Small sheet-metal job shops send flat profiles out to be cut, because enclosed cutting centres don't fit their halls. They need an open fibre laser cutting machine for flat sheet, which one operator loads by hand from the front and runs from a laptop. It works two shifts in a dusty hall at 5 to 40 °C, inside a laser safety area that the customer provides. Scrap must come out without lifting the table.

Its neighbours are given:
- a 1 kW laser source of 50 kg for a 19-inch rack (448 x 148 mm, 532 mm deep), whose fibre may bend to R80;
- a 2.5 kg cutting head, held by six M5 screws in two columns, 75 mm apart and 50 mm high;
- a blower of 3200 m³/h on a 250 mm duct;
- a chiller with 6 mm tubes.

We build 200 a year. The maker is a machine builder that machines, forms, cuts, welds and coats metal. Around it are foundries, forges, moulders, profile makers, board makers, and dealers in motion, fluid and electrical parts.

| Target | Value |
|---|---|
| Cutting area | 3000 x 1500 mm |
| Heaviest sheet | 600 kg |
| Loading height | 650 to 850 mm |
| Rapid travel, each horizontal axis | at least 55 m/min |
| Acceleration, each horizontal axis | 1 g |
| Repeatability | ±0.1 mm |
| Head stroke | at least 100 mm |
| Air speed down through the table at the cut | at least 0.4 m/s |
| Overall size | within 5.1 x 3.4 x 2.1 m |
| Mass | at most 3000 kg |
| Supply | 400 V, at most 9 kW |
| Cutting gas | nitrogen at 20 bar |
| Electrical equipment | EN 60204-1 |

---

**What moves, the sheet or the head**

A sheet that travels under a fixed bridge needs twice its own length: 6 m for a 3 m sheet, against a limit of 5.1 m. It also puts 600 kg on the fast axis. So the sheet lies still, and a gantry runs along the bed (Y), a carriage runs across it (X), and the head rises on the carriage (Z). Travel between the limit switches is 3025 x 1525 x 120 mm. Each horizontal axis has 30 mm more at each end for braking, and then a rubber buffer.

The moving gantry comes to about 240 kg by estimate, of which about 55 kg is the carriage with its head. These masses size the drives.

**A bed that is milled after welding**

The bed is welded from S235 hollow section: 200 x 150 x 6 mm top tubes, 150 x 100 x 6 mm bottom tubes and 100 mm square posts and cross tubes. Between posts 725 mm apart, a top tube sags about 0.004 mm under the gantry's heavier end, where the carriage stands (1500 N, I = 15 x 10⁶ mm⁴). Walls of 12 mm would add about 650 kg and take the machine past 3000 kg.

Welding pulls such a frame out of line by more than rails can bear. Rail seats that are bolted on and shimmed would need setting over 3.7 m on both sides, 200 times a year. Instead, flat bars are welded to the top tubes, and the bed is stress relieved and then milled in one setting. Between the rail's seat and the rack's seat stands a land 3 mm high. Rail and rack are pushed against its two sides, so the mill sets their spacing.

**Driving three metres at 64 m/min**

A ball screw loses on Y. With a 27 mm root over 3.3 m, whirling limits it to about 370 rpm (15.1 x 10⁷ x 27 / 3300²), which at 32 mm lead is 12 m/min. Module 2 helical racks have no such limit. A 24-tooth pinion feeds 160 mm a turn, and 2000 rpm through a 5:1 reducer gives 64 m/min.

A single drive on one side would have to drag the far end along. At 1 g, with the carriage at that far end, this is a moment of about 2500 N m on blocks 432 mm apart, or nearly 6 kN. So each side has its own drive.

- **Y:** two 7.2 N m motors give 2 x 7.2 x 5 / 0.0255 m, less 7%, or 2630 N rated and 7890 N peak. The rotors count as about 100 kg at the racks, so 1 g needs 340 kg x 9.81 = 3.3 kN.
- **X:** one 4.8 N m motor gives 875 N rated and 2625 N peak. With its rotor, 1 g needs about 1 kN.
- **Z:** a 1.27 N m motor on a screw of 10 mm lead gives 715 N, against about 63 N of weight. The screw can run back under that weight, so this motor has a brake.

On both horizontal axes 1 g draws on the peak rating, so it suits starts and stops, not a steady pull. Each reducer stands on a slotted plate, and a jack screw slides its pinion into mesh. The meshes are laid out with 0.2 mm of play, and the screw is set to leave 0.05 mm at the rack's tightest place.

**The beam**

The beam is a ribbed 6063-T6 extrusion, 160 x 210 mm, with outer walls of 8 to 14 mm and webs of 6 mm. A steel box with the same ribs and weight would have a front wall of about 3.4 mm, too thin to tap for the M5 rail screws. At 200 beams a year a die of our own is reasonable, and the section then brings its rail ridge and rack seat along. Only the seats are milled.

With I near 59 x 10⁶ mm⁴ and 2024 mm between supports, the carriage bends the beam about 0.02 mm down. Sideways I is near 33 x 10⁶ mm⁴, and at 1 g the carriage bends it about 0.04 mm. One size 20 rail lies on top and one low on the front face, so four blocks hold the carriage against tipping.

The right beam seat is dowelled to its shoe. The left one floats 2.5 mm each way until it is screwed down, and so takes up the rails' true gauge.

**Table, scrap and fume**

Forty-five toothed slats of 3 mm steel stand in four combs and lift straight out. If a bowed 600 kg sheet lies on only three slats, 2000 N in the middle of a 490 mm span gives 116 MPa in the 65 mm of solid height, against a yield of 235 MPa. But if one tooth takes it all, its 2 x 3 mm tip sees 333 MPa and flattens, so the tips must be wider. Sideways buckling of so thin a slat has still to be worked out.

Eleven ball units on the front deck let one operator roll the sheet onto the slats. Four units of 160 kg would bear 640 kg, but a stiff sheet may stand on three, which would bear only 480. So each is rated for 200 kg. Their tops stand 0.5 mm above the slat tips, which are 760 mm from the floor. Past the deck, sliding 600 kg over the slats takes about 1.2 kN (600 x 9.81 x 0.2), too much for one person. Rollers that rise between the slats must carry it; their lift and shielding have to be worked out.

Drawing air through the whole table at once gives only 0.18 m/s (0.89 m³/s over 4.9 m²). So the space below is split into three cells along a central duct, each with a damper on an air cylinder. Only the one under the head opens, or two while the head crosses from cell to cell. If a seventh of the air leaks, 0.76 m³/s over 1.64 m² gives 0.46 m/s. Each damper slides 50 mm, half the pitch of its 45 mm ports, and laps a shut port by 5 mm. Two open dampers halve the speed, so the controller must change over at the middle of each cross tube and keep only one open. By the same sum that gives 0.46 m/s, to be tested.

Hopper walls at 45° drop the scrap into three drawers on castors, which roll out at the left side.

**Sheet, plate and bought parts**

Cladding and covers are mostly 2 mm DC01, laser cut, then folded or rolled, and coated. At 200 sets a year press tools would stand idle, and the laser also cuts every opening. This asks for constant sheet thickness and open corners. The table's edge strips get slots for their long rows of screws. Shoes, saddle, Z base and slide are milled from 6061 aluminium, which keeps the moving mass down.

Rails, racks, reducers, motors, drives, ball screw, chains, bellows, valves and feet are bought.

**One loom from bed to head**

The fibre runs in the middle of the loom, with six hoses and leads round it and twelve cables round those. It passes three cable chains with loops of 185, 170 and 158 mm radius. Elsewhere the fibre's path is laid to R90 or more, against the R80 allowed. Pleated bellows cover the X and Y rails and racks, and a timed pump oils their blocks and racks.

**Building and servicing it**

1. Weld, relieve, mill and paint the bed, then level it on eight feet.
2. Fit rails, racks and shoes, then the Y drives.
3. Set the beam on the right dowels and screw the left seat down where it lies.
4. Add saddle, X drive, Z unit, carriage box and head.
5. Wire the front cabinet, clad the bed, fit the chains and pull the loom.

The X motor comes out through a hatch while the fibre stays plugged in. The carriage's hood swings open for the head.

**Check against the brief**

| Target | Verdict |
|---|---|
| 3000 x 1500 mm | Met: 3025 x 1525 mm |
| 600 kg sheet | Slats met in bending, 116 of 235 MPa; missed at a single tooth tip, 333 MPa; buckling not shown; missed by hand loading at 1.2 kN; ball units to be tested, each rated for the 200 kg that it may bear |
| Loading height | Met: 760 mm |
| 55 m/min | Met: 64 m/min on both axes |
| 1 g | To be tested; peak force is over twice the need |
| ±0.1 mm | To be tested; the reducer's 3 arcmin is 0.02 mm at the rack, and the jack screws leave 0.05 mm of play in the mesh, together 0.07 mm; the 0.2 mm of the layout would make 0.22 |
| Head stroke | Met: 120 mm, from 12 below the slat tips to 108 above |
| 0.4 m/s | Missed in two 100 mm strips between cells, where two dampers are open and it falls to about 0.23 m/s; elsewhere to be tested, 0.46 m/s by estimate |
| Overall size | Met: 4.56 x 3.03 x 1.87 m with the head raised |
| 3000 kg | The parts add up to about 2500 kg; to be weighed |
| 9 kW | To be tested; 4.4 kW of motor output, 3.6 of laser and 0.3 of control leave 0.7 kW for losses, and hard starts draw more for a moment, so torque limits that keep the peak under 9 kW have to be worked out |
| Nitrogen, 20 bar | To be tested; its solenoid valve bears 30 bar, but hose, fittings and head need a pressure test |
| EN 60204-1 | To be tested; the main switch is 626 mm up, and three stop buttons and the safety area's door contacts act on a safety relay |
| Two shifts, dust, 5 to 40 °C | Not shown; bellows and cabinet filters are drawn, but guide life and the heat in cabinet and rear bay at 40 °C have to be worked out |
| Given neighbours | Met in size: a 451 x 151 mm opening for the 448 x 148 mm source, six M5 holes at 75 x 50 mm for the head, a 250 mm spigot and 6 mm water tubes for the head; the source's own water ports are drawn for 12 mm tube, so their link to the chiller has to be worked out |

Weak spots:

- A sheet against the stops keeps a 9.5 mm strip that the nozzle can't reach. One that is cut edge to edge must lie about 20 mm off them.
- The closed front bellows leave the front Y buffers 8 mm of stroke. Braking from top speed takes an estimated 28 to 30 of the 30 mm available. That is too close: the overrun must grow, or the speed drop near the ends.
- Aluminium beam and steel bed differ by 0.45 mm over 20 K (2024 x 11 x 10⁻⁶ x 20), while such rails allow only some hundredths. The left seat must be made to yield across the bed, and the blocks' side load worked out.
- The loom's R90 bends rule out sources whose fibre asks for wider ones.
- The Z guides and nut are greased by hand, and the upper Z switch must come off before the carriage box is lifted.
- The open bed doesn't shield the beam, so the customer's safety area is essential.

**Not ready for a 600 kg sheet or a closed door**

Contacts on the safety area's doors, two to a door, plug into a socket in the rear panel. They lie in the stop buttons' circuit, so an opened door stops laser and axes, and without them the machine doesn't arm.

Behind a closed door, though, the operator would still be inside with the beam, because laptop and reset button stand on the machine. This need is missed. Both must move outside, with a stop button beside them; their stand and the way of its leads through the area's wall have to be worked out. The model that follows lacks this, the rollers and the dampers' changeover, and all three hold up its release, as do the slat tips, the left beam seat and the Y overrun.

design.py (build123d, millimetres) builds the pieces and their assembly, and ends with product, the parts list, where each made piece names the folder of its shop programs. Its other words: bodies: what moves as one, the first standing still; joins: how the copies of a body hold; joints: a tree, each at 0 in the pose drawn; stops: copies that meet at the end of a range; loops: pins that close a linkage; couples: gears, screws, belts and cables; cables: drawn only; order: each copy with the way it comes from, and how far; show: about six seconds of the product at work; slings: cloth or cord fast to two bodies; bends: pressed aside as the other moves; carries: the load of its use; yearly: how many are made in a year; spec: the ratings, loads, sizes and flows of such a product; drives: what moves each axis; tools: tool points with their payload. Part 1 of 6:

FILE: design.py
"""Open-bed fibre laser sheet cutter, 3000 x 1500. x runs across the bed, y to the rear, z up."""
import functools
import math

from build123d import *


UP, DOWN, FRONT, REAR, LEFT, RIGHT = (0, 0, 1), (0, 0, -1), (0, -1, 0), (0, 1, 0), (-1, 0, 0), (1, 0, 0)
SIDES = (-1, 1)
CUT = Mode.SUBTRACT


def grid(du, dv, u=0, v=0):
    """The four corners of a du x dv pattern about (u, v)."""
    return [(u + a * du / 2, v + b * dv / 2) for a in SIDES for b in SIDES]


def row(count, pitch, middle=0):
    return [middle + (k - (count - 1) / 2) * pitch for k in range(count)]


def four_on(circle, u=0, v=0):
    return grid(circle / math.sqrt(2), circle / math.sqrt(2), u, v)


def span(size, middle=0):
    return middle - size / 2, middle + size / 2


def both(points):
    """Points of the right side, after their mirror images on the left."""
    return [(s * p[0], *p[1:]) for s in SIDES for p in points]


# ISO metric screws: coarse pitch, ISO 273 clearance, counterbore, ISO 4762 and ISO 7380 heads (diameter, key)
PITCH = {3: 0.5, 4: 0.7, 5: 0.8, 6: 1, 8: 1.25, 10: 1.5, 20: 2.5}
CLEAR = {3: 3.4, 4: 4.5, 5: 5.5, 6: 6.6, 8: 9, 10: 11}
COUNTERBORE = {3: 6.5, 4: 7.6, 5: 9.5, 6: 11, 8: 14.5}
CAP_HEAD = {3: (5.5, 2.5), 4: (7, 3), 5: (8.5, 4), 6: (10, 5), 8: (13, 6), 10: (16, 8)}
BUTTON_HEAD = {3: (5.7, 2), 4: (7.6, 2.5), 5: (9.5, 3), 6: (10.5, 4)}
SLOT_SHIFT = 1.5  # what a slot adds each way, for the scatter along a long row of screws

X_TRAVEL, Y_TRAVEL, Z_TRAVEL = 1525, 3025, 120  # between the limit switches
OVERRUN, Z_OVERRUN = 30, 3  # from a switch to its buffer: braked from top speed 5 ms late, X stops in 23 and Y in 28
Z_DIP = 12  # how far the nozzle reaches below the slat tips, for worn slats and an uneven table
X_STROKE, Y_STROKE, Z_STROKE = X_TRAVEL + 2 * OVERRUN, Y_TRAVEL + 2 * OVERRUN, Z_TRAVEL + 2 * Z_OVERRUN
GANTRY_Y, CARRIAGE_X, NOZZLE_Z = 990, 367, 800  # the beam's front face, the carriage's middle, the nozzle's tip
GANTRY_HOME, TABLE_Z = 575, 760
NOZZLE_LOW = TABLE_Z - Z_DIP - Z_OVERRUN
X_RANGE = (-X_STROKE / 2 - CARRIAGE_X, X_STROKE / 2 - CARRIAGE_X)
Y_RANGE = (GANTRY_HOME - GANTRY_Y, GANTRY_HOME - GANTRY_Y + Y_STROKE)
Z_RANGE = (NOZZLE_LOW - NOZZLE_Z, NOZZLE_LOW - NOZZLE_Z + Z_STROKE)
GANTRY_MID = GANTRY_HOME + Y_STROKE / 2

# Profile rails, HG pattern: width, height, waist, hole pitch, hole, counterbore, its depth
RAIL = {15: (15, 15, 11, 60, 4.5, 7.5, 5.3), 20: (20, 17.5, 14.6, 60, 6, 9.5, 8.5), 30: (28, 26, 20.5, 80, 9, 14, 12)}
# Their blocks: height, gap below, width, length, steel length, holes along, holes across, thread, its depth
BLOCK = {15: (28, 4.3, 34, 61.4, 39.4, 26, 26, 4, 5), 20: (30, 4.6, 44, 77.5, 50.5, 36, 32, 5, 6), 30: (45, 6, 60, 97.4, 70, 40, 40, 8, 10)}
# Limit switches, which sense steel 4 to 5 above their eye: size, from the eye to the lead, screws (behind the eye, apart, grip), gap
SWITCH, SWITCH_TAIL, SWITCH_SCREWS, SWITCH_GAP = (36, 18, 17), 27, (19, 10.5, 14), 2.5

# Body
WIDTH, LENGTH, DECK_Z = 2260, 4500, 730
HALF = WIDTH / 2
SKIN, PLATE, THICK, STOUT, HEAVY = 2, 3, 4, 5, 6  # sheet gauges; a tapped sheet is as thick as its screw
EDGE_BREAK = (0.2, 0.5)  # every laser-cut metal edge is broken by so much before it is coated, and is drawn square
FACING = 2  # stock on the beam seats, which are milled after welding
INSET = 15  # the black sheets lie this far behind the white and blue ones
CORNER_R, PLINTH_R, PLINTH_Z = 100, 50, 125
SKIRT_Z, SILL_Z = (190, 565), 275
FRONT_END, FRONT_SPAN, REAR_SPAN = 349, (351, 2174), (2176, LENGTH - SKIN - 0.5)
KNEE_Y, KNEE_R, HEEL_Y = (977, 1317), 80, (3971, 4335)  # the two slants of the white side panels
BAND_TOP, BAND_SHIFT, FLANGE_X, FOLD_R = 18, 4, 1030, 3
BAND_SCREW_X, BAND_SCREW_Y = 1045, ((420, 990, 1560, 2110), (2240, 2890, 3540, 4190))
BOSS_D, BOSS_L = 16, INSET - SKIN
BOSSES = ([(420, 232), (420, 520), (930, 520), (1300, 232), (2110, 232)], [(2240, 232), (2950, 232), (3650, 232), (4330, 232), (4330, 540)])
DOOR_X, DOOR_Z, DOOR_T, DOOR_DEPTH, DOOR_GAP = 812, (230, 523), 1.5, 20, 3
PIVOT_X, PIVOT_Y, WASHER_T, DOOR_PLAY = 800, 10, 1.6, 1.2  # concealed pivots
GASKET_Y, GASKET_W, MULLION_W = (16, 32), 13, 56  # the doors' edges sink a quarter into the sponge
LOCK_X, LOCK_Z, LOCK_PLATE, LOCK_BARREL = 60, 370, (30, 88), 22
LOCK_GRIP, DOOR_LIP = GASKET_Y[1] + THICK + 0.6, 12  # the tongue passes behind the frame, the left door's lip behind the right door
LOCK_END = LOCK_GRIP + PLATE - 0.2
STRIP_L, STRIP_Z, STRIP_T = 1880, (580, 607), 10
BALL_PITCH, BALL_HOLES, BALL_D, BALL_TOP = 375, 56, 25.4, TABLE_Z + 0.5
BALLS = [(x, 95) for x in row(6, BALL_PITCH)] + [(x, 295) for x in row(5, BALL_PITCH)]
BALL_SCREWS = [(x + s * BALL_HOLES / 2, y) for x, y in BALLS for s in SIDES]
FOOT_X, FOOT_Y, FOOT_D, SOLE_T = 1050, (340, 1700, 3150, 4230), 125, 7
REAR_NOTCH = (850, 700)

# Welded bed
BED_Y = (290, LENGTH - SKIN)
BED_L = BED_Y[1] - BED_Y[0]
RAIL_Z, SEAT_T, SEAT_X, SEAT_BAR, SEAT_JOINT, LAND_H = 632, 19.5, (890, 980), 25, 80, 3
TUBE_TOP = RAIL_Z - SEAT_T
TOP_TUBE, LOW_TUBE, POST, WALL = (200, 150), (150, 100), 100, 6
TOP_TUBE_X, LOW_TUBE_X, POST_H = 965, 955, 196
LOW_TOP = TUBE_TOP - TOP_TUBE[1] - POST_H
LOW_Z = LOW_TOP - LOW_TUBE[1]
POST_Y = (340, 1020, 1700, 2425, 3150, 3790, 4430)
CELL_PITCH = 1040
CROSS_Y = [BED_Y[0] + POST / 2 + k * CELL_PITCH for k in range(4)] + [BED_Y[1] - POST / 2]
CELL_Y = [y + CELL_PITCH / 2 for y in CROSS_Y[:3]]
DUCT, SPIGOT_D = 200, 250
DUCT_Z, DUCT_TOP = LOW_TOP + DUCT / 2, LOW_TOP + DUCT
CROSS_TOP = DUCT_TOP + POST
SHIELD_Z, SHIELD_W = CROSS_TOP + POST / 2 - 2 * WALL * (2 - math.sqrt(2)), 140  # the apex of a 45 degree roof on a cross tube's corners
BAY_X = TOP_TUBE_X - TOP_TUBE[0] / 2
FOOT_T, FOOT_PLATE_X, SKIRT_SCREW = 20, (880, 1110), (1098, 45)
INSET_Z = LOW_Z - FOOT_T - SKIN
BAND_Z = TUBE_TOP + SKIN
HOPPER_Z, HOPPER_DROP = 175, 380  # the walls slope at 45 degrees
OUTLET = (BAY_X - HOPPER_DROP, (CELL_PITCH - POST) / 2 - HOPPER_DROP)
TROUGH_X, TROUGH_L, WALL_HOLE_Z, WALL_HOLE_D = 790, 2064, (312, 405), 70
REAR_SCREW_X = row(4, 500)

# Zone dampers: 3200 m3/h, less a seventh that leaks, draw 0.46 m/s through the one cell under the head, but half of that near a cross tube, where two are open
PORT_D, PORT_PITCH = 45, 100
PORTS = [(y, z) for count, z in ((5, 426), (4, 376), (3, 326)) for y in row(count, PORT_PITCH)]
DAMPER_STROKE, DAMPER_PLAY, DAMPER_Z, DAMPER_L = PORT_PITCH / 2, 1, 276, (308, 640)  # its length at the foot and at the top
DAMPER_TOP = DUCT_TOP + DUCT / 2 - 2 * THICK * (2 - math.sqrt(2))
ROD_AT, DAMPER_LUG_Y, CYLINDER_LUG_T, ROD_JOINT = (125, 295), -150, 10, (24, 30, 9, 16)  # the joint's diameter, length, socket and stud
CYLINDER_L, CYLINDER_CAP, CYLINDER_NOSE, ROD_OUT, AIR_PORT, FITTING_L = 114, (30, 17), 22, 50, 9.73, 16  # ISO 6432, bore 25, G1/8
CYLINDER_Y = DAMPER_LUG_Y - ROD_JOINT[1] + ROD_JOINT[2] - ROD_OUT  # its shoulder, from the shut damper's middle

# Scrap drawers, which roll on the floor between two flared runners
DRAWER_L, DRAWER_Y, DRAWER_Z, HANDLE_AT = 1000, 112, (20, 130), (-1000, 90, 112)
RUNNER_Y, RUNNER_Z, RUNNER_FLARE = DRAWER_Y + 4, 100, (120, 25, 35)  # the flare's length and width, and the tab that is welded to the bed
CASTOR_WHEEL, CASTOR_H, CASTOR_HOLES, CASTOR_TRACK, CASTOR_SHELF = (50, 18), 69, 43, 150, 76

# Slat table
SLAT_Y, SLAT_Z = row(45, 70, 1915), 650
TOOTH_PITCH, TOOTH_H, TEETH = 55, 45, 28
COMB_X, COMB_Y, COMB_T, COMB_TOP = row(4, 490), (CROSS_Y[0] - 25, CROSS_Y[3] + 25), 10, 680
TABLE_TUBE, TABLE_TUBE_X = (60, 120), 820
LEDGE_Z, LEDGE_X, LEDGE_END = CROSS_TOP + TABLE_TUBE[1], (772, 855), 3480
LEDGE_SCREW_Y, REAR_DECK_SCREW_Y = row(5, 750, 1910), row(3, 450, 3990)
BEARER, BEARER_Y = 40, row(3, 410, 3990)  # under the rear deck
SHEET_STOP_Y, SHEET_STOP_HOLES, SHEET_STOP, STOP_FOOT_T = (550, 2790), row(3, 60), (33, 50, 60), 15  # flush with the edge strip

# Front cabinet, inside
WALL_Y, ROOF_Z, CHEEK_X, RECESS_Z = BED_Y[0] - THICK, DECK_Z - 2 * SKIN - STOUT, 850, 545
DOOR_POST_X, DOOR_POST_FOOT = CHEEK_X - 2, 48
POST_SCREWS, WING_SCREW = [(DOOR_POST_X - 34, y) for y in (45, 92)], (1095, 260)
FAN_AT, FAN_HOLES, FAN_T, CHEEK_LEAD_AT = (170, 440), 105, 38, (210, 560)
PANEL_Y = WALL_Y - BOSS_L - STOUT  # the face that the electrics stand on
PANEL_X, PANEL_Z = (-720, 700), (205, 540)
PANEL_SCREWS = [(x, z) for x in (-700, 0, 680) for z in (222, 523)]
DRIVE_X, DRIVE_Z, DRIVE_DEPTH, DRIVE_HOLES = (620, 520, 420, 330), 400, 165, 190  # Y right, Y left, X, Z
DIN_AT, DIN_L, DIN_HOLES = [(-460, 465), (-330, 310)], 440, 420
FILTER_AT, BOARD_AT, CONTROLLER_AT = (-610, 310), (-10, 400), (170, 400)
FILTER_HOLES, CONTROLLER_HOLES = 150, 170
BOARD, BOARD_T, STANDOFF, BOARD_HOLES = (180, 90), 1.6, 10, [(x, y) for x in row(3, 85) for y in span(80)]
SOCKET_H, EARTH_WAYS = 8, row(12, 8)
BOARD_PORTS = {"supply": (-68, -36), "bed": (-30, -36), "gantry": (20, -36), "carriage": (50, -36),
               "gas": (-70, 36), "dampers": (-50, 36), "source": (-31, 36), "brake": (-16, 36), "controller": (26, 36), "limits": (64, 36)}
WIRE_DUCT_Y, WIRE_DUCT_X, LAPTOP_HOLE = 67, row(3, 600), (TROUGH_X, 200)
EARTH_AT = {"frame": (-770, 330), "skirt": (70, 300), "door": (700, 400), "rear panel": (792, 322), "beam": (840, 880), "saddle": (55, 222)}
SWITCH_LEAD_AT = (FLANGE_X + 4, TUBE_TOP + 12)

# Rear bay
SOURCE, SOURCE_X, SOURCE_HOLES = (448, 532, 148), 400, (465, 102)  # 19 inch rack front, IEC 60297
RACK_BAR_T = 6
SOURCE_Z = LOW_TOP + PLATE + SOURCE[2] / 2
GAS_AT, WATER_AT, INLET_AT = [(700, 420), (760, 420)], [(700, 340), (740, 340)], (858, 320)
ISOLATOR_AT, ISOLATOR, ISOLATOR_HOLES, ISOLATOR_PLATE = (700, 626), (80, 70), 48, (64, 6)  # over 600 above the floor, EN 60204-1
AIR_AT, ISLAND_AT, ISLAND, ISLAND_HOLES, ISLAND_PITCH = (882, 420), (825, 410), (60, 76, 45), 56, 19
FLOW_SWITCH_L, REAR_STOP_AT, INTERLOCK_AT = 62, (1000, 642), (940, 642)

# Rack drives: module 2, 24 teeth, helix 19.53 degrees, 160 mm a turn; z = 0 is the rack's seat
MODULE, PINION_TEETH, TURN_FEED, REDUCTION = 2, 24, 160, 5
PINION_R = TURN_FEED / (2 * math.pi)
HELIX = math.acos(MODULE * PINION_TEETH / (2 * PINION_R))
RACK, RACK_HOLE_Y, RACK_PITCH, BACKLASH = 24, -14, 125, 0.2
MOTOR_PLATE, MOTOR_PLATE_Z, PLATE_SLOTS = (176, 110, 12), 65, (152, 70)
REDUCER_Z = MOTOR_PLATE_Z + MOTOR_PLATE[2]
REDUCER_PILOT, REDUCER_CIRCLE, REDUCER_L, SHAFT_D = 80, 100, 110, 22  # 090 planetary frame
HUB_R, HUB_SCREW = 25, [(17, 87)]  # the clamp on the motor's shaft
JACK_Y, JACK_HOLES, JACK_BLOCK = 70, 30, (46, 16, 14)
# Servo frames: flange, length, pilot, hole circle, screw, shaft, shaft length, flange thickness
Y_SERVO, X_SERVO, Z_SERVO = (130, 165, 110, 145, 8, 22, 55, 12), (130, 148, 110, 145, 8, 22, 55, 12), (60, 140, 50, 70, 5, 14, 30, 8)
PLUG_L = 34
WIPER, WIPER_CORE, WIPER_HOLDER, WIPER_X = (16, 24), 6, (14, 18), 56  # the oil felt on the rack's teeth, beside the pinion
WIPER_Y = MODULE + WIPER[0] / 2 - PINION_R - 0.3
OILER, OILER_PITCH = (16, 20), 15  # metering distributors

# Gantry: y = 0 is the beam's front face, heights are from the floor
COVER_Y, COVER_Z, COVER_X, COVER_R = (-65, 215, 500), (826, 992, 1125), (864, 937, 1107), 12
STRAP_X, STRAP_Z, STRAP_REAR, STRAP_R, STRAP_SCREW_Z = (942, 1066), (733, 1162), 180, 28, (780, 1080)
Y_RAIL_X, Y_RAIL_L, Y_BLOCKS = 920, 3680, (0, 432)
Y_RACK_X, Y_RACK_L, Y_PINION = 982, 3250, 405
Y_RAIL_MID, Y_RACK_MID, Y_DRIVE_X = GANTRY_MID + Y_BLOCKS[1] / 2, GANTRY_MID + Y_PINION, Y_RACK_X + PINION_R
LAND_X = (Y_RAIL_X + RAIL[30][0] / 2, Y_RACK_X + MODULE - RACK)  # the shoulders of rail and rack
SHOE_Z, SHOE_T = RAIL_Z + BLOCK[30][0], 20
SHOE_X, SHOE_Y = (COVER_X[0] + SKIN, COVER_X[2] - SKIN - 1), (COVER_Y[0] + SKIN, COVER_Y[2] - SKIN)
SHOE_EDGE_Y, OIL_HOLE_Y, Y_OILER_AT, APRON_Z = (60, 210, 360), 330, (900, 255), 662
DOG_Y, DOG, DOG_HOLES = (-40, 475), (44, 40, SHOE_Z - TUBE_TOP - SWITCH[2] - SWITCH_GAP), 26
BUFFER, Y_BUFFER_Z, BUFFER_POST = (30, 20, 8, 20), 642, (40, 50, 46)  # the buffer's diameter, height, thread and stud
Y_BUFFER_Y = (GANTRY_HOME + DOG_Y[0] - DOG[1] / 2 - BUFFER[1], GANTRY_HOME + Y_STROKE + DOG_Y[1] + DOG[1] / 2 + BUFFER[1])
Y_SWITCH_Y = [y - s * (BUFFER[1] + OVERRUN) for s, y in zip(SIDES, Y_BUFFER_Y)]
Y_SWITCHES = [(1, 0), (1, 1), (-1, 0)]  # side and end
RISER_X, RISER_W, RISER_T, RIB_H, RIB_T, RIB_X = 1012, 148, 13, 107, 10, 60
RISER_FOOT_HOLES, RISER_TOP_HOLES, RISER_FLOAT = (76, 216), (60, 104), 2.5
BEAM_L, BEAM_D, BEAM_H = 2180, 160, 210
BEAM_Z = SHOE_Z + SHOE_T + 2 * RISER_T + RIB_H
BEAM_TOP = BEAM_Z + BEAM_H
BEAM_WALLS = (10, 8, 14, 12, 6)  # front, rear, bottom, top, webs
RIDGE_Y, RIDGE_Z, FRONT_RAIL_Z = 25, BEAM_TOP + 20, 895
X_RAIL_L, X_BLOCK_X, X_RACK_L, X_RACK_Y = 1860, 80, 1750, 92
X_DRIVE_Y, RACK_SEAT_Y, BEAM_FEET = X_RACK_Y + PINION_R, X_RACK_Y + MODULE - RACK / 2, (25, 135)
BEAM_END_HOLES = [*((y, BEAM_Z + 7) for y in BEAM_FEET), (55, BEAM_TOP - 6), (135, BEAM_TOP - 6)]
STRIKER, STRIKER_Z = (80, 10, 48), 970
X_DOG_X, X_STOP, X_STOP_Y, X_STOP_Z, X_BUFFER_Z = 99, (40, 50, 36), 130, BEAM_TOP - 1, RIDGE_Z
X_STOP_X = X_STROKE / 2 + X_DOG_X + DOG[1] / 2 + BUFFER[1] + X_STOP[0] / 2
X_SWITCH_X, X_SWITCH_Z, X_LEAD_X = (X_TRAVEL + STRIKER[0]) / 2, 996, 745
# A pleat closes to 2.5, and opens to twice its depth less 8; the front Y bellows have fewer than the rear ones, and leave the buffers their stroke
Y_BELLOWS_Z, Y_PLEAT, Y_PLEATS, X_PLEATS, X_CUFF, Y_FRAME_SCREWS = (622, 684, 697), 24, (83, 86), 28, 8, [(-84, 690), (84, 690)]
Y_BELLOWS_X, Y_BELLOWS_W = 984, 244
X_FOLD_OUT = [(-58, 840), (-58, 1075), (-15, 1120), (201, 1120), (201, 1002)]
X_FOLD_IN = [(-22, 840), (-22, 1062), (0, 1084), (165, 1084), (165, 1002)]
# The steel of carriage box and end frames passes 16 from the X switches' eyes, and over the X buffers
BEAM_CLEARANCE = [(-21, 972), (-33, 972), (-33, 1020), (-3, 1020), (-3, 1081), (BEAM_D + 4, 1081)]
X_FRAME_SCREWS = [(-42, 880), (184, 1098)]  # outside the cuff, where a key reaches them
TRAY_BRACKET_X, TRAY_SCREW_Z, X_TRAY_X, X_TRAY_Y = (-660, -80, 590), (905, 960), (-870, 680), (208, 360)
ARM_SCREWS, ARM_SPACER_D, LOOM_GATE = [(1005, 255), (1082, 255)], 25, (248, 815)  # the Y chain's arm, and the way of its cables
PUMP_AT, PUMP_HOLES, GANTRY_BOX_AT, BOX_HOLES = (-400, 900), 130, (380, 900), 76

# Carriage: x = 0 is its middle
BOX_W, BOX_Y, BOX_Z, BOX_R, HOOD_Y = 266, (-145, 455), (848, BEAM_CLEARANCE[-1][1], 1485), 18, (-295, -147)
NOTCH, STRIPE_Z = (152, 72, 915), (1040, 1268)
BASE_Y, BASE_T, BASE_W, BASE_Z = -BLOCK[20][0] - 15, 15, 238, (850, 1230)  # the Z base's front face
SADDLE_Z, SADDLE_REAR = RIDGE_Z + BLOCK[20][0], 242
SADDLE_SCREW_X, GUSSET_X, GUSSET, GUSSET_T, GUSSET_HOLES = (-95, -35, 35, 95), 112, 110, 12, (30, 80)
GUARD, GUARD_SCREWS = (250, 28, 72), [(x, 180) for x in span(200)]  # width, flange, drop
TAB_X, TAB_Z, TAB_SCREW_Z, BOX_STAY_Y = 112, (970, 1070), (982, 1058), 222  # the tabs lie between the two Z switches
NUT_PLATE_HOLE, BACK_SCREW_Z = 15, (1130, 1430)
MAST_X, MAST_SCREWS, CARRIAGE_BOX_AT = (-80, 20), [(-60, 218), (0, 218)], (-30, 1220)
X_OILER_AT, MOTOR_HATCH, MOTOR_HATCH_Z = (0, -12), (166, 244), 1328
VALVE_AT, VALVE, VALVE_HOLES, HOSE_HOLE_Y = (-37, 256), (50, 106), 36, 385
Z_RAIL_X, Z_RAIL_L, Z_RAIL_MID = 62, 330, 1015
SCREW_Y, SCREW_LEAD = BASE_Y - 25, 10
SUPPORT, SUPPORT_CROWN, SUPPORT_L, SUPPORT_HOLES, SUPPORT_GRIP = (60, 32.5), (35, 43), (20, 25), (46, 13), 31  # BF12 and BK12 supports
NUT_Z, NUT_L, NUT_CIRCLE, NUT_D, BUMPER = 255, 57, 38, 28, 15  # SFU1610 nut; its flange seats this far above the tip
THREAD_Z = (NOZZLE_Z + Z_RANGE[0] + NUT_Z + 10 - NUT_L - BUMPER, NOZZLE_Z + Z_RANGE[1] + NUT_Z + 10 + BUMPER)
# The steel of the Z blocks and of the box's wall stays 17 from the Z switches' eyes
Z_MOUNT_HOLES, Z_SWITCH_X, FLAG_Z = 86, 105, (190, 220)  # the flag's heights are from the nozzle's tip
Z_SWITCH_Z = (TABLE_Z - Z_DIP + FLAG_Z[0], TABLE_Z - Z_DIP + Z_TRAVEL + FLAG_Z[1])
HINGE_Z, HINGE_D, HINGE_FLAG = (950, 1380), 10, 15
LATCH_AT, LATCH_THREAD, LATCH_PIN, LATCH_TRAVEL = (-105, -175, 905), (12, 20), 6, 6  # index plunger, pulled from under the hood
HOOD_BUFFER, HOOD_BUFFER_AT, HOOD_LIP = (15, 15, 4, 10), (SKIN + NUT_PLATE_HOLE - BOX_W / 2, 1000), 24

# Z slide: heights are from the nozzle's tip
SLIDE_W, SLIDE_Z, SLIDE_T, SLIDE_WEB, CHANNEL = 164, (105, 305), 30, 12, 84
SLIDE_Y = BASE_Y - BLOCK[15][0] - SLIDE_T  # its front face
Z_BLOCKS = grid(2 * Z_RAIL_X, 130, 0, 205)
HOUSING, HOUSING_SCREWS, LIFTER_SCREWS = (60, 42, 40), grid(46, 20, 0, NUT_Z - 20), grid(44, 22, 0, 282)
HEAD_OFFSET, HEAD_L, HEAD_SCREWS = 60, 345, [(s * 37.5, z) for s in SIDES for z in row(3, 25, 145.5)]
HEAD_Y, FIBRE_PLUG, QBH_WATER = SLIDE_Y - HEAD_OFFSET, 90, (20, 45)
QBH_PIN, QBH_RING = (3, 21, 10), (28, 12)  # the guide pins' diameter, span and depth; the lock ring's thread and its length
FLAG_SCREWS = [(SLIDE_T / 2, z) for z in span(16, sum(FLAG_Z) / 2)]

# Cable chains: links, bend radius, fixed pivot, moving pivot
LINK_PITCH, LINK_H, LINK_W, LINK_BORE, PIN_D = 73, 54, 88, 66, 22
END_H, END_HOLES = 58, (24, 50)
Y_CHAIN = (30, 185, (1208, 2550, 361), (1208, GANTRY_Y + 460, 731))  # its arm runs 30 above the band, a finger gap to ISO 13854
X_CHAIN = (19, 170, (-18, GANTRY_Y + 297, 1028), (CARRIAGE_X - 74, GANTRY_Y + 297, 1368))
Z_CHAIN = (11, 158, (CARRIAGE_X, GANTRY_Y + 128, 1585), (CARRIAGE_X, GANTRY_Y - 188, 1397))
Y_CHAIN_X, X_CHAIN_Y, Z_CHAIN_Y = Y_CHAIN[2][0], X_CHAIN[2][1] - GANTRY_Y, (Z_CHAIN[2][1] - GANTRY_Y, Z_CHAIN[3][1] - GANTRY_Y)
Y_TRAY_Z, X_TRAY_Z, Y_ARM_Z = Y_CHAIN[2][2] - END_H / 2, X_CHAIN[2][2] - END_H / 2, Y_CHAIN[3][2] + END_H / 2
Y_TRAY_Y, Y_TRAY_W, TRAY_HOLES, TRAY_ARM, TRAY_ARM_Y, CABLE_SLOT_Y = (2380, 4220), 150, 122, (40, 20), POST_Y[3:6], 2290

# Console
CONSOLE_X, CONSOLE_Y, CONSOLE_TUBE = 1250, 560, 40
STUB_END, STUB_HOLES, STUB_CAP_T, FLANGE_T = 1135, 66, 12, 8  # mount on the bed
STUB_Z = LOW_TOP + POST / 2
WEDGE_W = 230
WEDGE = [(600, 1125), (540, 1378), (520, 1378), (488, 1125)]
SHELF = [(448, 1050), (360, 1050), (360, 1074)]
SCREEN, SCREEN_HOLES = (240, 205, 55), 100  # VESA 100
PLUG_AT, RESET_AT, STOP_AT = (556, 1228), (546, 1168), (542, 1185)
STOP_BEHIND, RESET_BEHIND, CONSOLE_HATCH = 47, 28, (160, 140)
SLEEVE, SLEEVE_SCREW_Z = (45, 75), (1062, 1102)
LEG_Y, LEG_D, LEG_R, LEG_END, ARM_END = (130, 314), 22, 66, 1800, 100
DESK_X, DESK_Y, DESK_Z, DESK_T = (1290, 1895), (-13, 402), 810, 15
DESK_STRAP_X, DESK_SCREW_Y = (1400, 1760), (70, 374)
LAPTOP, LAPTOP_AT, LID_TILT, LAPTOP_PAD = (350, 240, 18), (1595, 293), 19, 10


# Features that the pieces share

def outline(points):
    """A closed sketch through (u, v), rounded where a point has a third number."""
    with BuildSketch() as sketch:
        Polygon(*[p[:2] for p in points], align=None)
        for radius in sorted({p[2] for p in points if len(p) == 3}):
            spots = [p[:2] for p in points if p[2:] == (radius,)]
            fillet([v for v in sketch.vertices() if any(math.dist((v.X, v.Y), s) < 1e-4 for s in spots)], radius)
    return sketch.sketch


def frame(u, v, r=0):
    return outline([(a, b, r) if r else (a, b) for a, b in ((u[0], v[0]), (u[1], v[0]), (u[1], v[1]), (u[0], v[1]))])


def folded(points, t):
    """Section of a folded sheet. The points follow one face, the metal lies to their left; a third number is the inside radius (else t)."""
    ways = [(Vector(*b[:2]) - Vector(*a[:2])).normalized() for a, b in zip(points, points[1:])]
    face, back = [], []
    for p, before, after in zip(points, ways[:1] + ways, ways + ways[-1:]):
        mitre = (before + after) * (t / (1 + before.dot(after)))
        turn, r = before.cross(after).Z, p[2] if len(p) == 3 else t
        radii = [(), ()] if abs(turn) < 1e-6 else [(r + t,), (r,)][::1 if turn > 0 else -1]
        face.append((p[0], p[1], *radii[0]))
        back.append((p[0] - mitre.Y, p[1] + mitre.X, *radii[1]))
    return outline(face + back[::-1])


def box_section(w, h, wall, u=0, v=0):
    with BuildSketch() as sketch:
        with Locations((u, v)):
            RectangleRounded(w, h, 2 * wall)
            RectangleRounded(w - 2 * wall, h - 2 * wall, wall, mode=CUT)
    return sketch.sketch


def pad(sketch, axis, start, end, mode=Mode.ADD):
    """Extrudes a sketch along an axis. It is drawn in the other two: (y, z), (x, z) or (x, y)."""
    plane, way = {"x": (Plane.YZ, RIGHT), "y": (Plane.XZ, REAR), "z": (Plane.XY, UP)}[axis]
    extrude(Pos(Vector(way) * min(start, end)) * (plane * sketch), amount=abs(end - start), dir=way, mode=mode)


def block(x, y, z, mode=Mode.ADD):
    with Locations((min(x), min(y), min(z))):
        Box(abs(x[1] - x[0]), abs(y[1] - y[0]), abs(z[1] - z[0]), align=Align.MIN, mode=mode)


def turned(profile, mode=Mode.ADD):
    """Revolves (radius, z) points about the z axis."""
    revolve(Plane.XZ * outline(profile), Axis.Z, mode=mode)


def ring(outside, bore, height):
    with BuildPart() as part:
        turned([(bore / 2, 0), (outside / 2, 0), (outside / 2, height), (bore / 2, height)])
    return part.part


def spots(way, level, points):
    """Places on the face at that level which looks toward way; the points give its other two coordinates."""
    k = [abs(c) for c in way].index(1)
    return [Plane((*p[:k], level, *p[k:]), x_dir=REAR if k == 0 else RIGHT, z_dir=way).location for p in points]


def bosses(d, height, places):
    with Locations(*places):
        Cylinder(d / 2, height, align=(Align.CENTER, Align.CENTER, Align.MIN))


def holes(d, depth, places):
    with Locations(*places):
        Cylinder(d / 2, depth, align=(Align.CENTER, Align.CENTER, Align.MAX), mode=CUT)


def tapped(m, depth, places, blind=False):
    holes(m, depth, places)
    if blind:
        holes(round(m - PITCH[m], 1), depth + 3 * PITCH[m], places)


def counterbored(m, depth, sink, places):
    holes(CLEAR[m], depth, places)
    holes(COUNTERBORE[m], sink, places)


def slotted(m, depth, places, angle=0):
    """Clearance slots, which lie at that angle to each place's x."""
    with BuildSketch(*places) as slots:
        SlotCenterToCenter(2 * SLOT_SHIFT, CLEAR[m], rotation=angle)
    extrude(slots.sketch, amount=-depth, mode=CUT)


def pilot_bore(d, depth, places):
    """An H7 bore with a 0.5 lead-in."""
    holes(d, depth, places)
    with Locations(*places):
        Cone(d / 2 - 0.5, d / 2 + 0.5, 1, align=(Align.CENTER, Align.CENTER, Align.MAX), mode=CUT)


def to_side(side):
    """Handed pieces are drawn for the right side, and mirrored for the left."""
    if side < 0:
        mirror(about=Plane.YZ, mode=Mode.REPLACE)


def rail_holes(size, length, middle=0):
    return row(int((length - 16) // RAIL[size][3]) + 1, RAIL[size][3], middle)


def rack_holes(length, middle=0):
    return row(length // RACK_PITCH, RACK_PITCH, middle)


def oiler_holes(ways, middle=0):
    return span((ways + 1) * OILER_PITCH, middle)


def hatch_screws(opening):
    return grid(opening[0] + 26, opening[1] - 40)


def hatch(opening):
    with BuildPart() as lid:
        pad(frame(span(opening[0] + 48), span(opening[1] + 24), 6), "z", 0, SKIN)
        holes(4.8, SKIN, spots(UP, SKIN, hatch_screws(opening)))
    return lid.part


def hatchway(opening, place):
    extrude(place * frame(span(opening[0]), span(opening[1]), 8), amount=SKIN, dir=-place.z_axis.direction, mode=CUT)
    holes(CLEAR[5], SKIN, [place * Pos(*p) for p in hatch_screws(opening)])


def nose(inset, radius, rear=FRONT_END):
    """The plan of the machine's front end, so far inside the white skin."""
    return [(inset - HALF, rear), (inset - HALF, inset, radius), (HALF - inset, inset, radius), (HALF - inset, rear)]


# Hole patterns that two pieces and their screws share
Y_RAIL_HOLES = [(Y_RAIL_X, y) for y in rail_holes(30, Y_RAIL_L, Y_RAIL_MID)]
Y_RACK_HOLES = [(Y_RACK_X + RACK_HOLE_Y, y) for y in rack_holes(Y_RACK_L, Y_RACK_MID)]
Y_BLOCK_HOLES = [p for y in Y_BLOCKS for p in grid(*BLOCK[30][5:7], Y_RAIL_X, y)]
Y_DOG_HOLES = [(x, y) for y in DOG_Y for x in span(DOG_HOLES, Y_DRIVE_X)]
Y_SWITCH_HOLES = [(x, y - s * SWITCH_SCREWS[0]) for s, y in zip(SIDES, Y_SWITCH_Y) for x in span(SWITCH_SCREWS[1], Y_DRIVE_X)]
RISER_DOWELS, BEAM_DOWELS = ([(0, y) for y in span(pitch, BEAM_D / 2)] for _, pitch in (RISER_FOOT_HOLES, RISER_TOP_HOLES))
TOP_BLOCK_HOLES = [p for s in SIDES for p in grid(*BLOCK[20][5:7], s * X_BLOCK_X, RIDGE_Y)]
FRONT_BLOCK_HOLES = [p for s in SIDES for p in grid(*BLOCK[20][5:7], s * X_BLOCK_X, FRONT_RAIL_Z)]
X_STOP_HOLES, X_DOG_HOLES = grid(2 * X_STOP_X, 28, 0, X_STOP_Y), grid(2 * X_DOG_X, DOG_HOLES, 0, X_STOP_Y)
X_SWITCH_HOLES = grid(2 * (X_SWITCH_X - SWITCH_SCREWS[0]), SWITCH_SCREWS[1], 0, X_SWITCH_Z)
Z_RAIL_HOLES = [(s * Z_RAIL_X, z) for s in SIDES for z in rail_holes(15, Z_RAIL_L, Z_RAIL_MID)]
Z_BLOCK_HOLES = [p for x, z in Z_BLOCKS for p in grid(*BLOCK[15][5:7], x, z)]
Z_SWITCH_HOLES = [(x, z + SWITCH_SCREWS[0]) for z in Z_SWITCH_Z for x in span(SWITCH_SCREWS[1], Z_SWITCH_X)]
SUPPORT_Z = (THREAD_Z[0] - SUPPORT_L[0] / 2, THREAD_Z[1] + SUPPORT_L[1] / 2)
SUPPORT_SCREWS = [(x, SUPPORT_Z[0]) for x in span(SUPPORT_HOLES[0])] + grid(*SUPPORT_HOLES, 0, SUPPORT_Z[1])
STRIKER_HOLES = [(x, STRIKER_Z) for x in span(50)]
GUSSET_FRONT = [(s * GUSSET_X, SADDLE_Z + BASE_T + d) for s in SIDES for d in GUSSET_HOLES]
GUSSET_UNDER = [(s * GUSSET_X, BASE_Y + BASE_T + d) for s in SIDES for d in GUSSET_HOLES]
BACK_SCREWS = [(s * (BOX_W / 2 - SKIN - NUT_PLATE_HOLE), z) for s in SIDES for z in BACK_SCREW_Z]
Y_START_HOLES = grid(*END_HOLES[::-1], Y_CHAIN_X, Y_CHAIN[2][1] - LINK_PITCH / 2)
Y_END_HOLES = grid(*END_HOLES[::-1], Y_CHAIN_X, Y_CHAIN[3][1] - GANTRY_Y - LINK_PITCH / 2)
X_START_HOLES = grid(*END_HOLES, X_CHAIN[2][0] + LINK_PITCH / 2, X_CHAIN_Y)
X_END_HOLES = grid(*END_HOLES, X_CHAIN[3][0] - CARRIAGE_X + LINK_PITCH / 2, X_CHAIN_Y)
Z_START_HOLES = grid(*END_HOLES[::-1], 0, Z_CHAIN[2][2] - LINK_PITCH / 2)
Z_END_HOLES = grid(*END_HOLES[::-1], 0, Z_CHAIN[3][2] - NOZZLE_Z - LINK_PITCH / 2)
DRIVE_SCREWS = [(x, z) for x in DRIVE_X for z in span(DRIVE_HOLES, DRIVE_Z)]
BOARD_SCREWS = [(BOARD_AT[0] + x, BOARD_AT[1] + z) for x, z in BOARD_HOLES]
DIN_SCREWS = [(x, z) for middle, z in DIN_AT for x in span(DIN_HOLES, middle)]
CASE_SCREWS = [(x, z) for (x, middle), pitch in ((FILTER_AT, FILTER_HOLES), (CONTROLLER_AT, CONTROLLER_HOLES)) for z in span(pitch, middle)]
SCREEN_PLANE = Plane((CONSOLE_X, *WEDGE[3]), x_dir=RIGHT, z_dir=(0, WEDGE[3][1] - WEDGE[2][1], WEDGE[2][0] - WEDGE[3][0])).location * Pos(0, SCREEN[1] / 2 + 4)
AT_CONSOLE_HATCH = Plane((0, *WEDGE[0]), x_dir=LEFT, z_dir=(0, WEDGE[1][1] - WEDGE[0][1], WEDGE[0][0] - WEDGE[1][0])).location * Pos(0, 100)
AT_MOTOR_HATCH = spots(RIGHT, BOX_W / 2, [(X_DRIVE_Y, MOTOR_HATCH_Z)])[0]
CYLINDER_PORTS = spots(RIGHT, CYLINDER_CAP[0] / 2, [(0, z) for z in span(CYLINDER_L - CYLINDER_CAP[1], -CYLINDER_L / 2)])
ISLAND_PORTS = [(x, z) for x in row(3, ISLAND_PITCH) for z in span(16)] + [(0, -27)]


# Welded bed

def top_tube(side):
    with BuildPart() as tube:
        pad(box_section(*TOP_TUBE, WALL, 0, -TOP_TUBE[1] / 2), "y", *BED_Y)
        tapped(6, WALL, spots(UP, 0, [(BAND_SCREW_X - TOP_TUBE_X, y) for ys in BAND_SCREW_Y for y in ys]))
        tapped(3, WALL, spots(UP, 0, [(x - TOP_TUBE_X, y) for x, y in Y_SWITCH_HOLES if side > 0 or y < GANTRY_MID]))
        to_side(side)
    return tube.part


def make_left_top_tube():
    return top_tube(-1)


def make_right_top_tube():
    return top_tube(1)


def make_bottom_tube():
    with BuildPart() as tube:
        pad(box_section(*LOW_TUBE, WALL), "y", 0, BED_L)
    return tube.part


def make_bed_post():
    with BuildPart() as post:
        pad(box_section(POST, POST, WALL), "z", 0, POST_H)
        holes(7, WALL, spots(REAR, POST / 2, [(0, POST_H / 2)]))  # weld vent
    return post.part


def cross_tube(length, panel_screws=()):
    with BuildPart() as tube:
        pad(box_section(POST, POST, WALL), "x", *span(length))
        holes(7, WALL, spots(DOWN, -POST / 2, [(DUCT, 0)]))  # weld vent
        if panel_screws:
            tapped(6, WALL, spots(REAR, POST / 2, [(x, 0) for x in panel_screws]))
    return tube.part


def make_upper_cross_tube():
    return cross_tube(2 * BAY_X)


def make_lower_cross_tube():
    return cross_tube(2 * LOW_TUBE_X - LOW_TUBE[0])


def make_upper_rear_tube():
    return cross_tube(2 * BAY_X, REAR_SCREW_X)


def make_lower_rear_tube():
    return cross_tube(2 * LOW_TUBE_X - LOW_TUBE[0], REAR_SCREW_X)


def rail_seat(side, rear):  # each side is two bars, end to end
    """Rail and rack are pushed against the two sides of its land, which is milled with their seats in one setting of the whole bed."""
    ends = sorted((SEAT_JOINT, span(Y_RAIL_L)[rear]))
    with BuildPart() as seat:
        block([x - Y_RAIL_X for x in SEAT_X], ends, (-SEAT_T, 0))
        block([x - Y_RAIL_X for x in LAND_X], ends, (0, LAND_H))
        for m, points in ((8, Y_RAIL_HOLES), (6, Y_RACK_HOLES)):
            tapped(m, SEAT_T, spots(UP, 0, [(x - Y_RAIL_X, y - Y_RAIL_MID) for x, y in points if ends[0] < y - Y_RAIL_MID < ends[1]]))
        to_side(side)
    return seat.part


def make_left_front_rail_seat():
    return rail_seat(-1, False)


def make_left_rear_rail_seat():
    return rail_seat(-1, True)


def make_right_front_rail_seat():
    return rail_seat(1, False)


def make_right_rear_rail_seat():
    return rail_seat(1, True)


def make_foot_plate():
    with BuildPart() as plate:
        pad(frame([x - FOOT_X for x in FOOT_PLATE_X], span(120), 6), "z", -FOOT_T, 0)
        tapped(20, FOOT_T, [Pos()])
        tapped(6, 12, spots(DOWN, -FOOT_T, [(SKIRT_SCREW[0] - FOOT_X, s * SKIRT_SCREW[1]) for s in SIDES]), blind=True)
    return plate.part


def make_buffer_post():
    width, depth, height = BUFFER_POST
    with BuildPart() as post:
        block(span(width), (-depth, 0), (0, height))
        tapped(BUFFER[2], BUFFER[3] + 3, spots(REAR, 0, [(0, Y_BUFFER_Z - TUBE_TOP)]), blind=True)
    return post.part


def make_fume_duct():
    with BuildPart() as duct:
        pad(box_section(DUCT, DUCT, THICK), "y", *BED_Y)
        holes(PORT_D, DUCT, spots(RIGHT, DUCT / 2, [(middle + y, z - DUCT_Z) for middle in CELL_Y for y, z in PORTS]))
    return duct.part


def make_damper():
    """Its roof sheds the slag and rides on the duct's corners; its holes meet the duct's when it is pushed to the rear."""
    x, (low, high) = DUCT / 2 + DAMPER_PLAY, (length / 2 for length in DAMPER_L)
    with BuildPart() as damper:
        pad(folded([(-x, DAMPER_Z), (-x, DAMPER_TOP - x), (0, DAMPER_TOP), (x, DAMPER_TOP - x), (x, DAMPER_Z)], PLATE), "y", -high, high)
        for s in SIDES:
            pad(outline([(s * low, DAMPER_Z), (s * high, DAMPER_Z), (s * high, DAMPER_Z + high - low)]), "x", -DUCT, DUCT, CUT)
        holes(PORT_D, 2 * (x + PLATE), spots(RIGHT, x + PLATE, [(y - DAMPER_STROKE / 2, z) for y, z in PORTS]))
    return damper.part


def rod_lug(root, hole, t):
    r = hole / 2 + 8
    with BuildPart() as lug:
        pad(outline([(root - ROD_AT[0], -r), (r, -r, 6), (r, r, 6), (root - ROD_AT[0], r)]), "z", 0, t)
        holes(hole, t, [Pos(0, 0, t)])
    return lug.part


def make_damper_lug():
    return rod_lug(DUCT / 2 + DAMPER_PLAY + PLATE, CLEAR[10], HEAVY)


def make_cylinder_lug():
    return rod_lug(DUCT / 2, CYLINDER_NOSE + 0.3, CYLINDER_LUG_T)


def make_burn_shield():  # a wear part, which lies on a cross tube between two combs and laps both hoppers
    with BuildPart() as roof:
        pad(folded([(-SHIELD_W / 2, 0), (0, SHIELD_W / 2), (SHIELD_W / 2, 0)], PLATE), "x", *span(COMB_X[1] - COMB_X[0] - COMB_T - 12))
    return roof.part


def make_rear_baffle():
    """Shields the last cross tube and shuts the table off from the rear bay; y runs up its slope."""
    with BuildPart() as baffle:
        block(span(2 * TABLE_TUBE_X - TABLE_TUBE[0]), (-SHIELD_W / math.sqrt(2), (LEDGE_Z - SHIELD_Z) * math.sqrt(2) - PLATE - 1), (0, PLATE))
        for x in COMB_X:
            block(span(COMB_T + 4, x), (-SHIELD_W, (COMB_Y[1] - CROSS_Y[3]) * math.sqrt(2) + PLATE + 2), (0, PLATE), CUT)
    return baffle.part


def make_hopper_end():
    slope = HOPPER_DROP * math.sqrt(2)
    with BuildPart() as sheet:
        pad(outline([(-OUTLET[0], 0), (OUTLET[0], 0), (BAY_X, slope), (-BAY_X, slope)]), "z", 0, PLATE)
        block(span(DUCT + 1), (0, (DUCT_TOP - HOPPER_Z) * math.sqrt(2) + 1), (0, PLATE), CUT)
    return sheet.part


def make_slotted_hopper_end():  # the damper's cylinder lies behind it, out of the beam
    with BuildPart() as sheet:
        add(make_hopper_end())
        with BuildSketch():
            with Locations((-ROD_AT[0], (ROD_AT[1] - HOPPER_Z) * math.sqrt(2) - PLATE / 2)):
                SlotOverall(2 * ROD_JOINT[0], ROD_JOINT[0] + 6, rotation=90)
        extrude(amount=PLATE, mode=CUT)
    return sheet.part


def make_hopper_patch():  # closes a hopper end's notch under the duct
    with BuildPart() as patch:
        block(span(DUCT + 1), (0, (LOW_TOP - HOPPER_Z) * math.sqrt(2) - PLATE - 0.5), (0, PLATE))
    return patch.part


def make_hopper_side():
    slope, low = HOPPER_DROP * math.sqrt(2), OUTLET[1] - PLATE - 0.2
    with BuildPart() as sheet:
        pad(outline([(-low, 0), (low, 0), (low + HOPPER_DROP, slope), (-low - HOPPER_DROP, slope)]), "z", 0, PLATE)
    return sheet.part


def make_drawer_runner():
    """A side guide from one bottom tube to the other, which also skirts the hopper's outlet."""
    end, (length, flare, tab) = LOW_TUBE_X - LOW_TUBE[0] / 2, RUNNER_FLARE
    mouth = [(end - length, RUNNER_Y), (end, RUNNER_Y + flare), (end, RUNNER_Y + flare + tab)]
    with BuildPart() as runner:
        pad(folded([(-x, y) for x, y in mouth[::-1]] + mouth, PLATE), "z", RUNNER_Z, HOPPER_Z + RUNNER_Y - OUTLET[1])
    return runner.part


def runner_tie(bottom):
    with BuildPart() as tie:
        block((0, HEAVY), span(2 * RUNNER_Y), (bottom, HOPPER_Z + DRAWER_L / 2 - OUTLET[0] - 0.5))
    return tie.part


def make_drawer_stop():
    return runner_tie(RUNNER_Z)


def make_drawer_lintel():
    return runner_tie(INSET_Z)


def make_scrap_drawer():
    floor, rim = DRAWER_Z
    with BuildPart() as drawer:
        pad(folded([(-DRAWER_Y, rim), (-DRAWER_Y, floor), (DRAWER_Y, floor), (DRAWER_Y, rim)], SKIN), "x", *span(DRAWER_L))
    return drawer.part


def make_drawer_end():
    y, floor, rim = DRAWER_Y - SKIN, DRAWER_Z[0] + SKIN, DRAWER_Z[1]
    with BuildPart() as end:
        pad(outline([(-y, rim), (-y, floor, SKIN), (y, floor, SKIN), (y, rim)]), "x", *span(HEAVY))
    return end.part


def make_castor_shelf():
    with BuildPart() as shelf:
        pad(outline([(0, SKIN - DRAWER_Y), (CASTOR_SHELF, SKIN - DRAWER_Y, 8), (CASTOR_SHELF, DRAWER_Y - SKIN, 8), (0, DRAWER_Y - SKIN)]), "z", 0, HEAVY)
        tapped(6, HEAVY, spots(DOWN, 0, [p for y in span(CASTOR_TRACK) for p in grid(CASTOR_HOLES, CASTOR_HOLES, CASTOR_SHELF / 2, y)]))
    return shelf.part


def make_drawer_handle():
    near, (far, y, _) = -DRAWER_L / 2, HANDLE_AT
    with BuildPart() as handle:
        with BuildLine():
            FilletPolyline((near, -y), (far, -y), (far, y), (near, y), radius=LEG_R)
        with BuildSketch(Plane.YZ.offset(near)):
            with Locations((-y, 0)):
                Circle(LEG_D / 2)
                Circle(LEG_D / 2 - PLATE, mode=CUT)
        sweep()
    return handle.part


def make_cable_trough():
    with BuildPart() as trough:
        pad(folded([(-50, 30), (-50, 0), (50, 0), (50, 30)], SKIN), "y", *span(TROUGH_L))
    return trough.part


def make_source_shelf():
    x = SOURCE[0] / 2 + 8
    with BuildPart() as shelf:
        pad(folded([(-x, 30), (-x, 0), (x, 0), (x, 30)], PLATE), "y", CROSS_Y[3] - CROSS_Y[4] - 30, 30)
    return shelf.part


def make_tray_arm():
    with BuildPart() as arm:
        block((LOW_TUBE_X + POST / 2 - Y_CHAIN_X, Y_TRAY_W / 2), span(TRAY_ARM[0]), (-TRAY_ARM[1], 0))
        tapped(6, 12, spots(UP, 0, [(x, 0) for x in span(TRAY_HOLES)]), blind=True)
    return arm.part


def make_y_chain_tray():
    x = Y_TRAY_W / 2
    with BuildPart() as tray:
        pad(folded([(-x, 45), (-x, -SKIN), (x, -SKIN), (x, 45)], SKIN), "y", *Y_TRAY_Y)
        holes(CLEAR[6], SKIN, spots(UP, 0, [(x, y) for x in span(TRAY_HOLES) for y in TRAY_ARM_Y]))
        holes(CLEAR[5], SKIN, spots(UP, 0, [(x - Y_CHAIN_X, y) for x, y in Y_START_HOLES]))
    return tray.part


# Slat table

def make_table_tube():
    stops = [y + d for y in SHEET_STOP_Y for d in SHEET_STOP_HOLES]
    with BuildPart() as tube:
        pad(box_section(*TABLE_TUBE, WALL, 0, -TABLE_TUBE[1] / 2), "y", *BED_Y)
        tapped(6, WALL, spots(UP, 0, [(0, y) for y in LEDGE_SCREW_Y + REAR_DECK_SCREW_Y]))
        tapped(8, WALL, spots(UP, 0, [(0, y) for y in stops]))
    return tube.part


def make_deck_bearer():
    with BuildPart() as tube:
        pad(box_section(BEARER, BEARER, PLATE), "x", *span(2 * TABLE_TUBE_X - TABLE_TUBE[0]))
        holes(7, PLATE, spots(DOWN, -BEARER / 2, [(0, 0)]))  # weld vent
    return tube.part


def make_slat_comb():
    with BuildPart() as comb:
        block(span(COMB_T), COMB_Y, (0, COMB_TOP - CROSS_TOP))
        with Locations(*[(0, y, SLAT_Z - CROSS_TOP) for y in SLAT_Y]):
            Box(COMB_T, PLATE + 0.4, COMB_TOP - SLAT_Z, align=(Align.CENTER, Align.CENTER, Align.MIN), mode=CUT)
    return comb.part


def make_slat():  # it stands between the edge strips, and lifts straight out
    tip, edge = TABLE_Z - SLAT_Z, TEETH * TOOTH_PITCH / 2
    teeth = [p for x in row(TEETH, TOOTH_PITCH)[::-1] for p in ((x + 19, tip - TOOTH_H), (x + 1, tip), (x - 1, tip), (x - 19, tip - TOOTH_H))]
    end = [(edge, 0), (edge, tip - TOOTH_H)]
    with BuildPart() as slat:
        pad(outline(end + teeth + [(-x, z) for x, z in end[::-1]]), "y", *span(PLATE))
    return slat.part


def make_edge_strip():  # the middle screw locates it; the sheet stops fit either side
    stops = [y + d for y in SHEET_STOP_Y for d in SHEET_STOP_HOLES]
    with BuildPart() as strip:
        pad(frame([x - TABLE_TUBE_X for x in LEDGE_X], (FRONT_SPAN[0], LEDGE_END), 3), "z", *span(PLATE))
        screws = spots(UP, PLATE / 2, [(0, y) for y in LEDGE_SCREW_Y])
        holes(CLEAR[6], PLATE, [screws.pop(len(screws) // 2)])
        slotted(6, PLATE, screws, 90)
        slotted(8, PLATE, spots(UP, PLATE / 2, [(0, y) for y in stops]), 90)
    return strip.part

def make_sheet_stop():  # its face is the sheet's datum, 9.5 outside the nozzle's travel, and stands 4.5 above the slat tips
    length, width, height = SHEET_STOP
    with BuildPart() as stop:
        block((-length, 0), span(width), (0, height))
    return stop.part


def make_stop_foot():
    with BuildPart() as foot:
        pad(frame((-TABLE_TUBE[0] / 2, TABLE_TUBE_X - LEDGE_X[0]), span(170), 5), "z", 0, STOP_FOOT_T)
        holes(CLEAR[8], STOP_FOOT_T, spots(UP, STOP_FOOT_T, [(0, y) for y in SHEET_STOP_HOLES]))
    return foot.part


def make_rear_deck():
    with BuildPart() as deck:
        pad(folded([(LEDGE_END + 1, 16), (LEDGE_END + 1, 0), (BED_Y[1] - 1, 0)], PLATE), "x", *span(2 * LEDGE_X[1]))
        holes(CLEAR[6], PLATE, spots(UP, PLATE, [(s * TABLE_TUBE_X, y) for s in SIDES for y in REAR_DECK_SCREW_Y]))
    return deck.part


# Front cabinet

def bellows_anchor_holes():
    return [(s * Y_BELLOWS_X + x, z) for s in SIDES for x, z in Y_FRAME_SCREWS]


def make_cabinet_wall():
    with BuildPart() as wall:
        block(span(WIDTH - 2 * (INSET + SKIN)), (0, THICK), (SKIRT_Z[0], ROOF_Z))
        holes(WALL_HOLE_D, THICK, spots(FRONT, 0, [(TROUGH_X, z) for z in WALL_HOLE_Z]))
        holes(16, THICK, spots(FRONT, 0, both([SWITCH_LEAD_AT])))  # leads of the Y switches and the rear stop buttons
        holes(CLEAR[6], THICK, spots(FRONT, 0, bellows_anchor_holes()))
    return wall.part


def make_bellows_bar():
    with BuildPart() as bar:
        pad(frame(span(192), span(20), 2), "y", -HEAVY, 0)
        tapped(5, HEAVY, spots(REAR, 0, [(x, 0) for x, _ in Y_FRAME_SCREWS]))
    return bar.part


def make_cabinet_floor():
    with BuildPart() as floor:
        pad(outline(nose(INSET + SKIN, PLINTH_R - SKIN, BED_Y[0])), "z", -THICK, 0)
        with BuildSketch():  # air comes in on the left and leaves on the right
            with Locations(*[(s * x, 160) for s in SIDES for x in row(9, 20, 970)]):
                SlotOverall(160, 8, rotation=90)
        extrude(amount=-THICK, mode=CUT)
        holes(16, THICK, spots(UP, 0, [LAPTOP_HOLE]))  # laptop leads
        holes(7, THICK, spots(UP, 0, [(s * x, y) for s in SIDES for x, y in [*POST_SCREWS, WING_SCREW]]))
        tapped(4, THICK, spots(UP, 0, [(x, WIRE_DUCT_Y) for x in WIRE_DUCT_X]))
    return floor.part


def make_cabinet_cheek():
    with BuildPart() as cheek:
        block(span(THICK), (INSET + SKIN, WALL_Y), (SKIRT_Z[0], ROOF_Z))
        holes(115, THICK, spots(RIGHT, THICK / 2, [FAN_AT]))
        holes(16, THICK, spots(RIGHT, THICK / 2, [CHEEK_LEAD_AT]))
        tapped(4, THICK, spots(RIGHT, THICK / 2, grid(FAN_HOLES, FAN_HOLES, *FAN_AT)))  # 120 mm fan or its filter
    return cheek.part


def make_cabinet_roof():
    with BuildPart() as roof:
        pad(outline(nose(INSET + SKIN, CORNER_R - INSET - SKIN)), "z", 0, STOUT)
        tapped(5, STOUT, spots(UP, STOUT, BALL_SCREWS))
    return roof.part


def make_front_plinth():
    with BuildPart() as plinth:
        pad(folded(nose(INSET, PLINTH_R - SKIN), SKIN), "z", 0, SKIRT_Z[0] - PLINTH_Z)
    return plinth.part


def make_front_recess():
    with BuildPart() as recess:
        pad(folded(nose(INSET, CORNER_R - INSET - SKIN), SKIN), "z", 0, ROOF_Z + STOUT - RECESS_Z)
    return recess.part


def make_front_skirt():
    with BuildPart() as skirt:
        pad(folded(nose(0, CORNER_R - SKIN), SKIN), "z", *SKIRT_Z)
        block(span(2 * DOOR_X), (0, SKIN), DOOR_Z, CUT)
    return skirt.part


def make_skirt_sill():  # closes the gap between the skirt and the cabinet's floor
    with BuildPart() as sill:
        block(span(2 * (DOOR_POST_X - DOOR_POST_FOOT)), (SKIN, 2 * INSET), (0, SKIN))
    return sill.part


def make_front_band():
    with BuildPart() as band:
        pad(folded(nose(0, CORNER_R - SKIN), SKIN), "z", 0, DECK_Z - BAND_Z)
    return band.part


def make_front_ledge():
    with BuildPart() as ledge:
        pad(folded(nose(SKIN, CORNER_R - INSET + 0.5), INSET - SKIN - 0.5), "z", 0, SKIN)
    return ledge.part


def deck_sheet(inset):
    with BuildPart() as sheet:
        pad(outline(nose(inset, CORNER_R - inset)), "z", 0, SKIN)
        holes(CLEAR[6], SKIN, spots(UP, SKIN, BALL_SCREWS))
    return sheet.part


def make_band_plate():
    return deck_sheet(SKIN)


def make_loading_deck():
    return deck_sheet(SKIN + 0.5)


def make_green_strip():
    with BuildPart() as strip:
        pad(frame(span(STRIP_L), (0, STRIP_Z[1] - STRIP_Z[0]), 2), "y", -STRIP_T, 0)
    return strip.part


def door_post(side):
    with BuildPart() as post:
        pad(folded([(-DOOR_POST_FOOT, 0), (0, 0, 8), (0, RECESS_Z - SKIRT_Z[0] - 5)], HEAVY), "y", SKIN, 105)
        tapped(6, HEAVY, spots(DOWN, 0, [(x - DOOR_POST_X, y) for x, y in POST_SCREWS]))
        to_side(side)
    return post.part


def make_left_door_post():
    return door_post(-1)


def make_right_door_post():
    return door_post(1)


def make_skirt_tab():
    with BuildPart() as tab:
        pad(outline([(-12, -20, 4), (HALF - SKIN - WING_SCREW[0], -20), (HALF - SKIN - WING_SCREW[0], 20), (-12, 20, 4)]), "z", 0, HEAVY)
        tapped(6, HEAVY, [Pos(0, 0, HEAVY)])
    return tab.part


def make_door_rail():
    with BuildPart() as rail:
        block(span(2 * (DOOR_POST_X - HEAVY)), (SKIN, GASKET_Y[1] + THICK), span(THICK))
        holes(5.97, THICK, spots(UP, THICK / 2, [(s * PIVOT_X, PIVOT_Y) for s in SIDES]))  # reamed tight for ISO 2338 pins
    return rail.part


def door_windows(border, mullion, y):
    for s in SIDES:
        pad(frame(sorted((s * mullion / 2, s * (DOOR_X - border))), (DOOR_Z[0] + border, DOOR_Z[1] - border), 3), "y", *y, CUT)
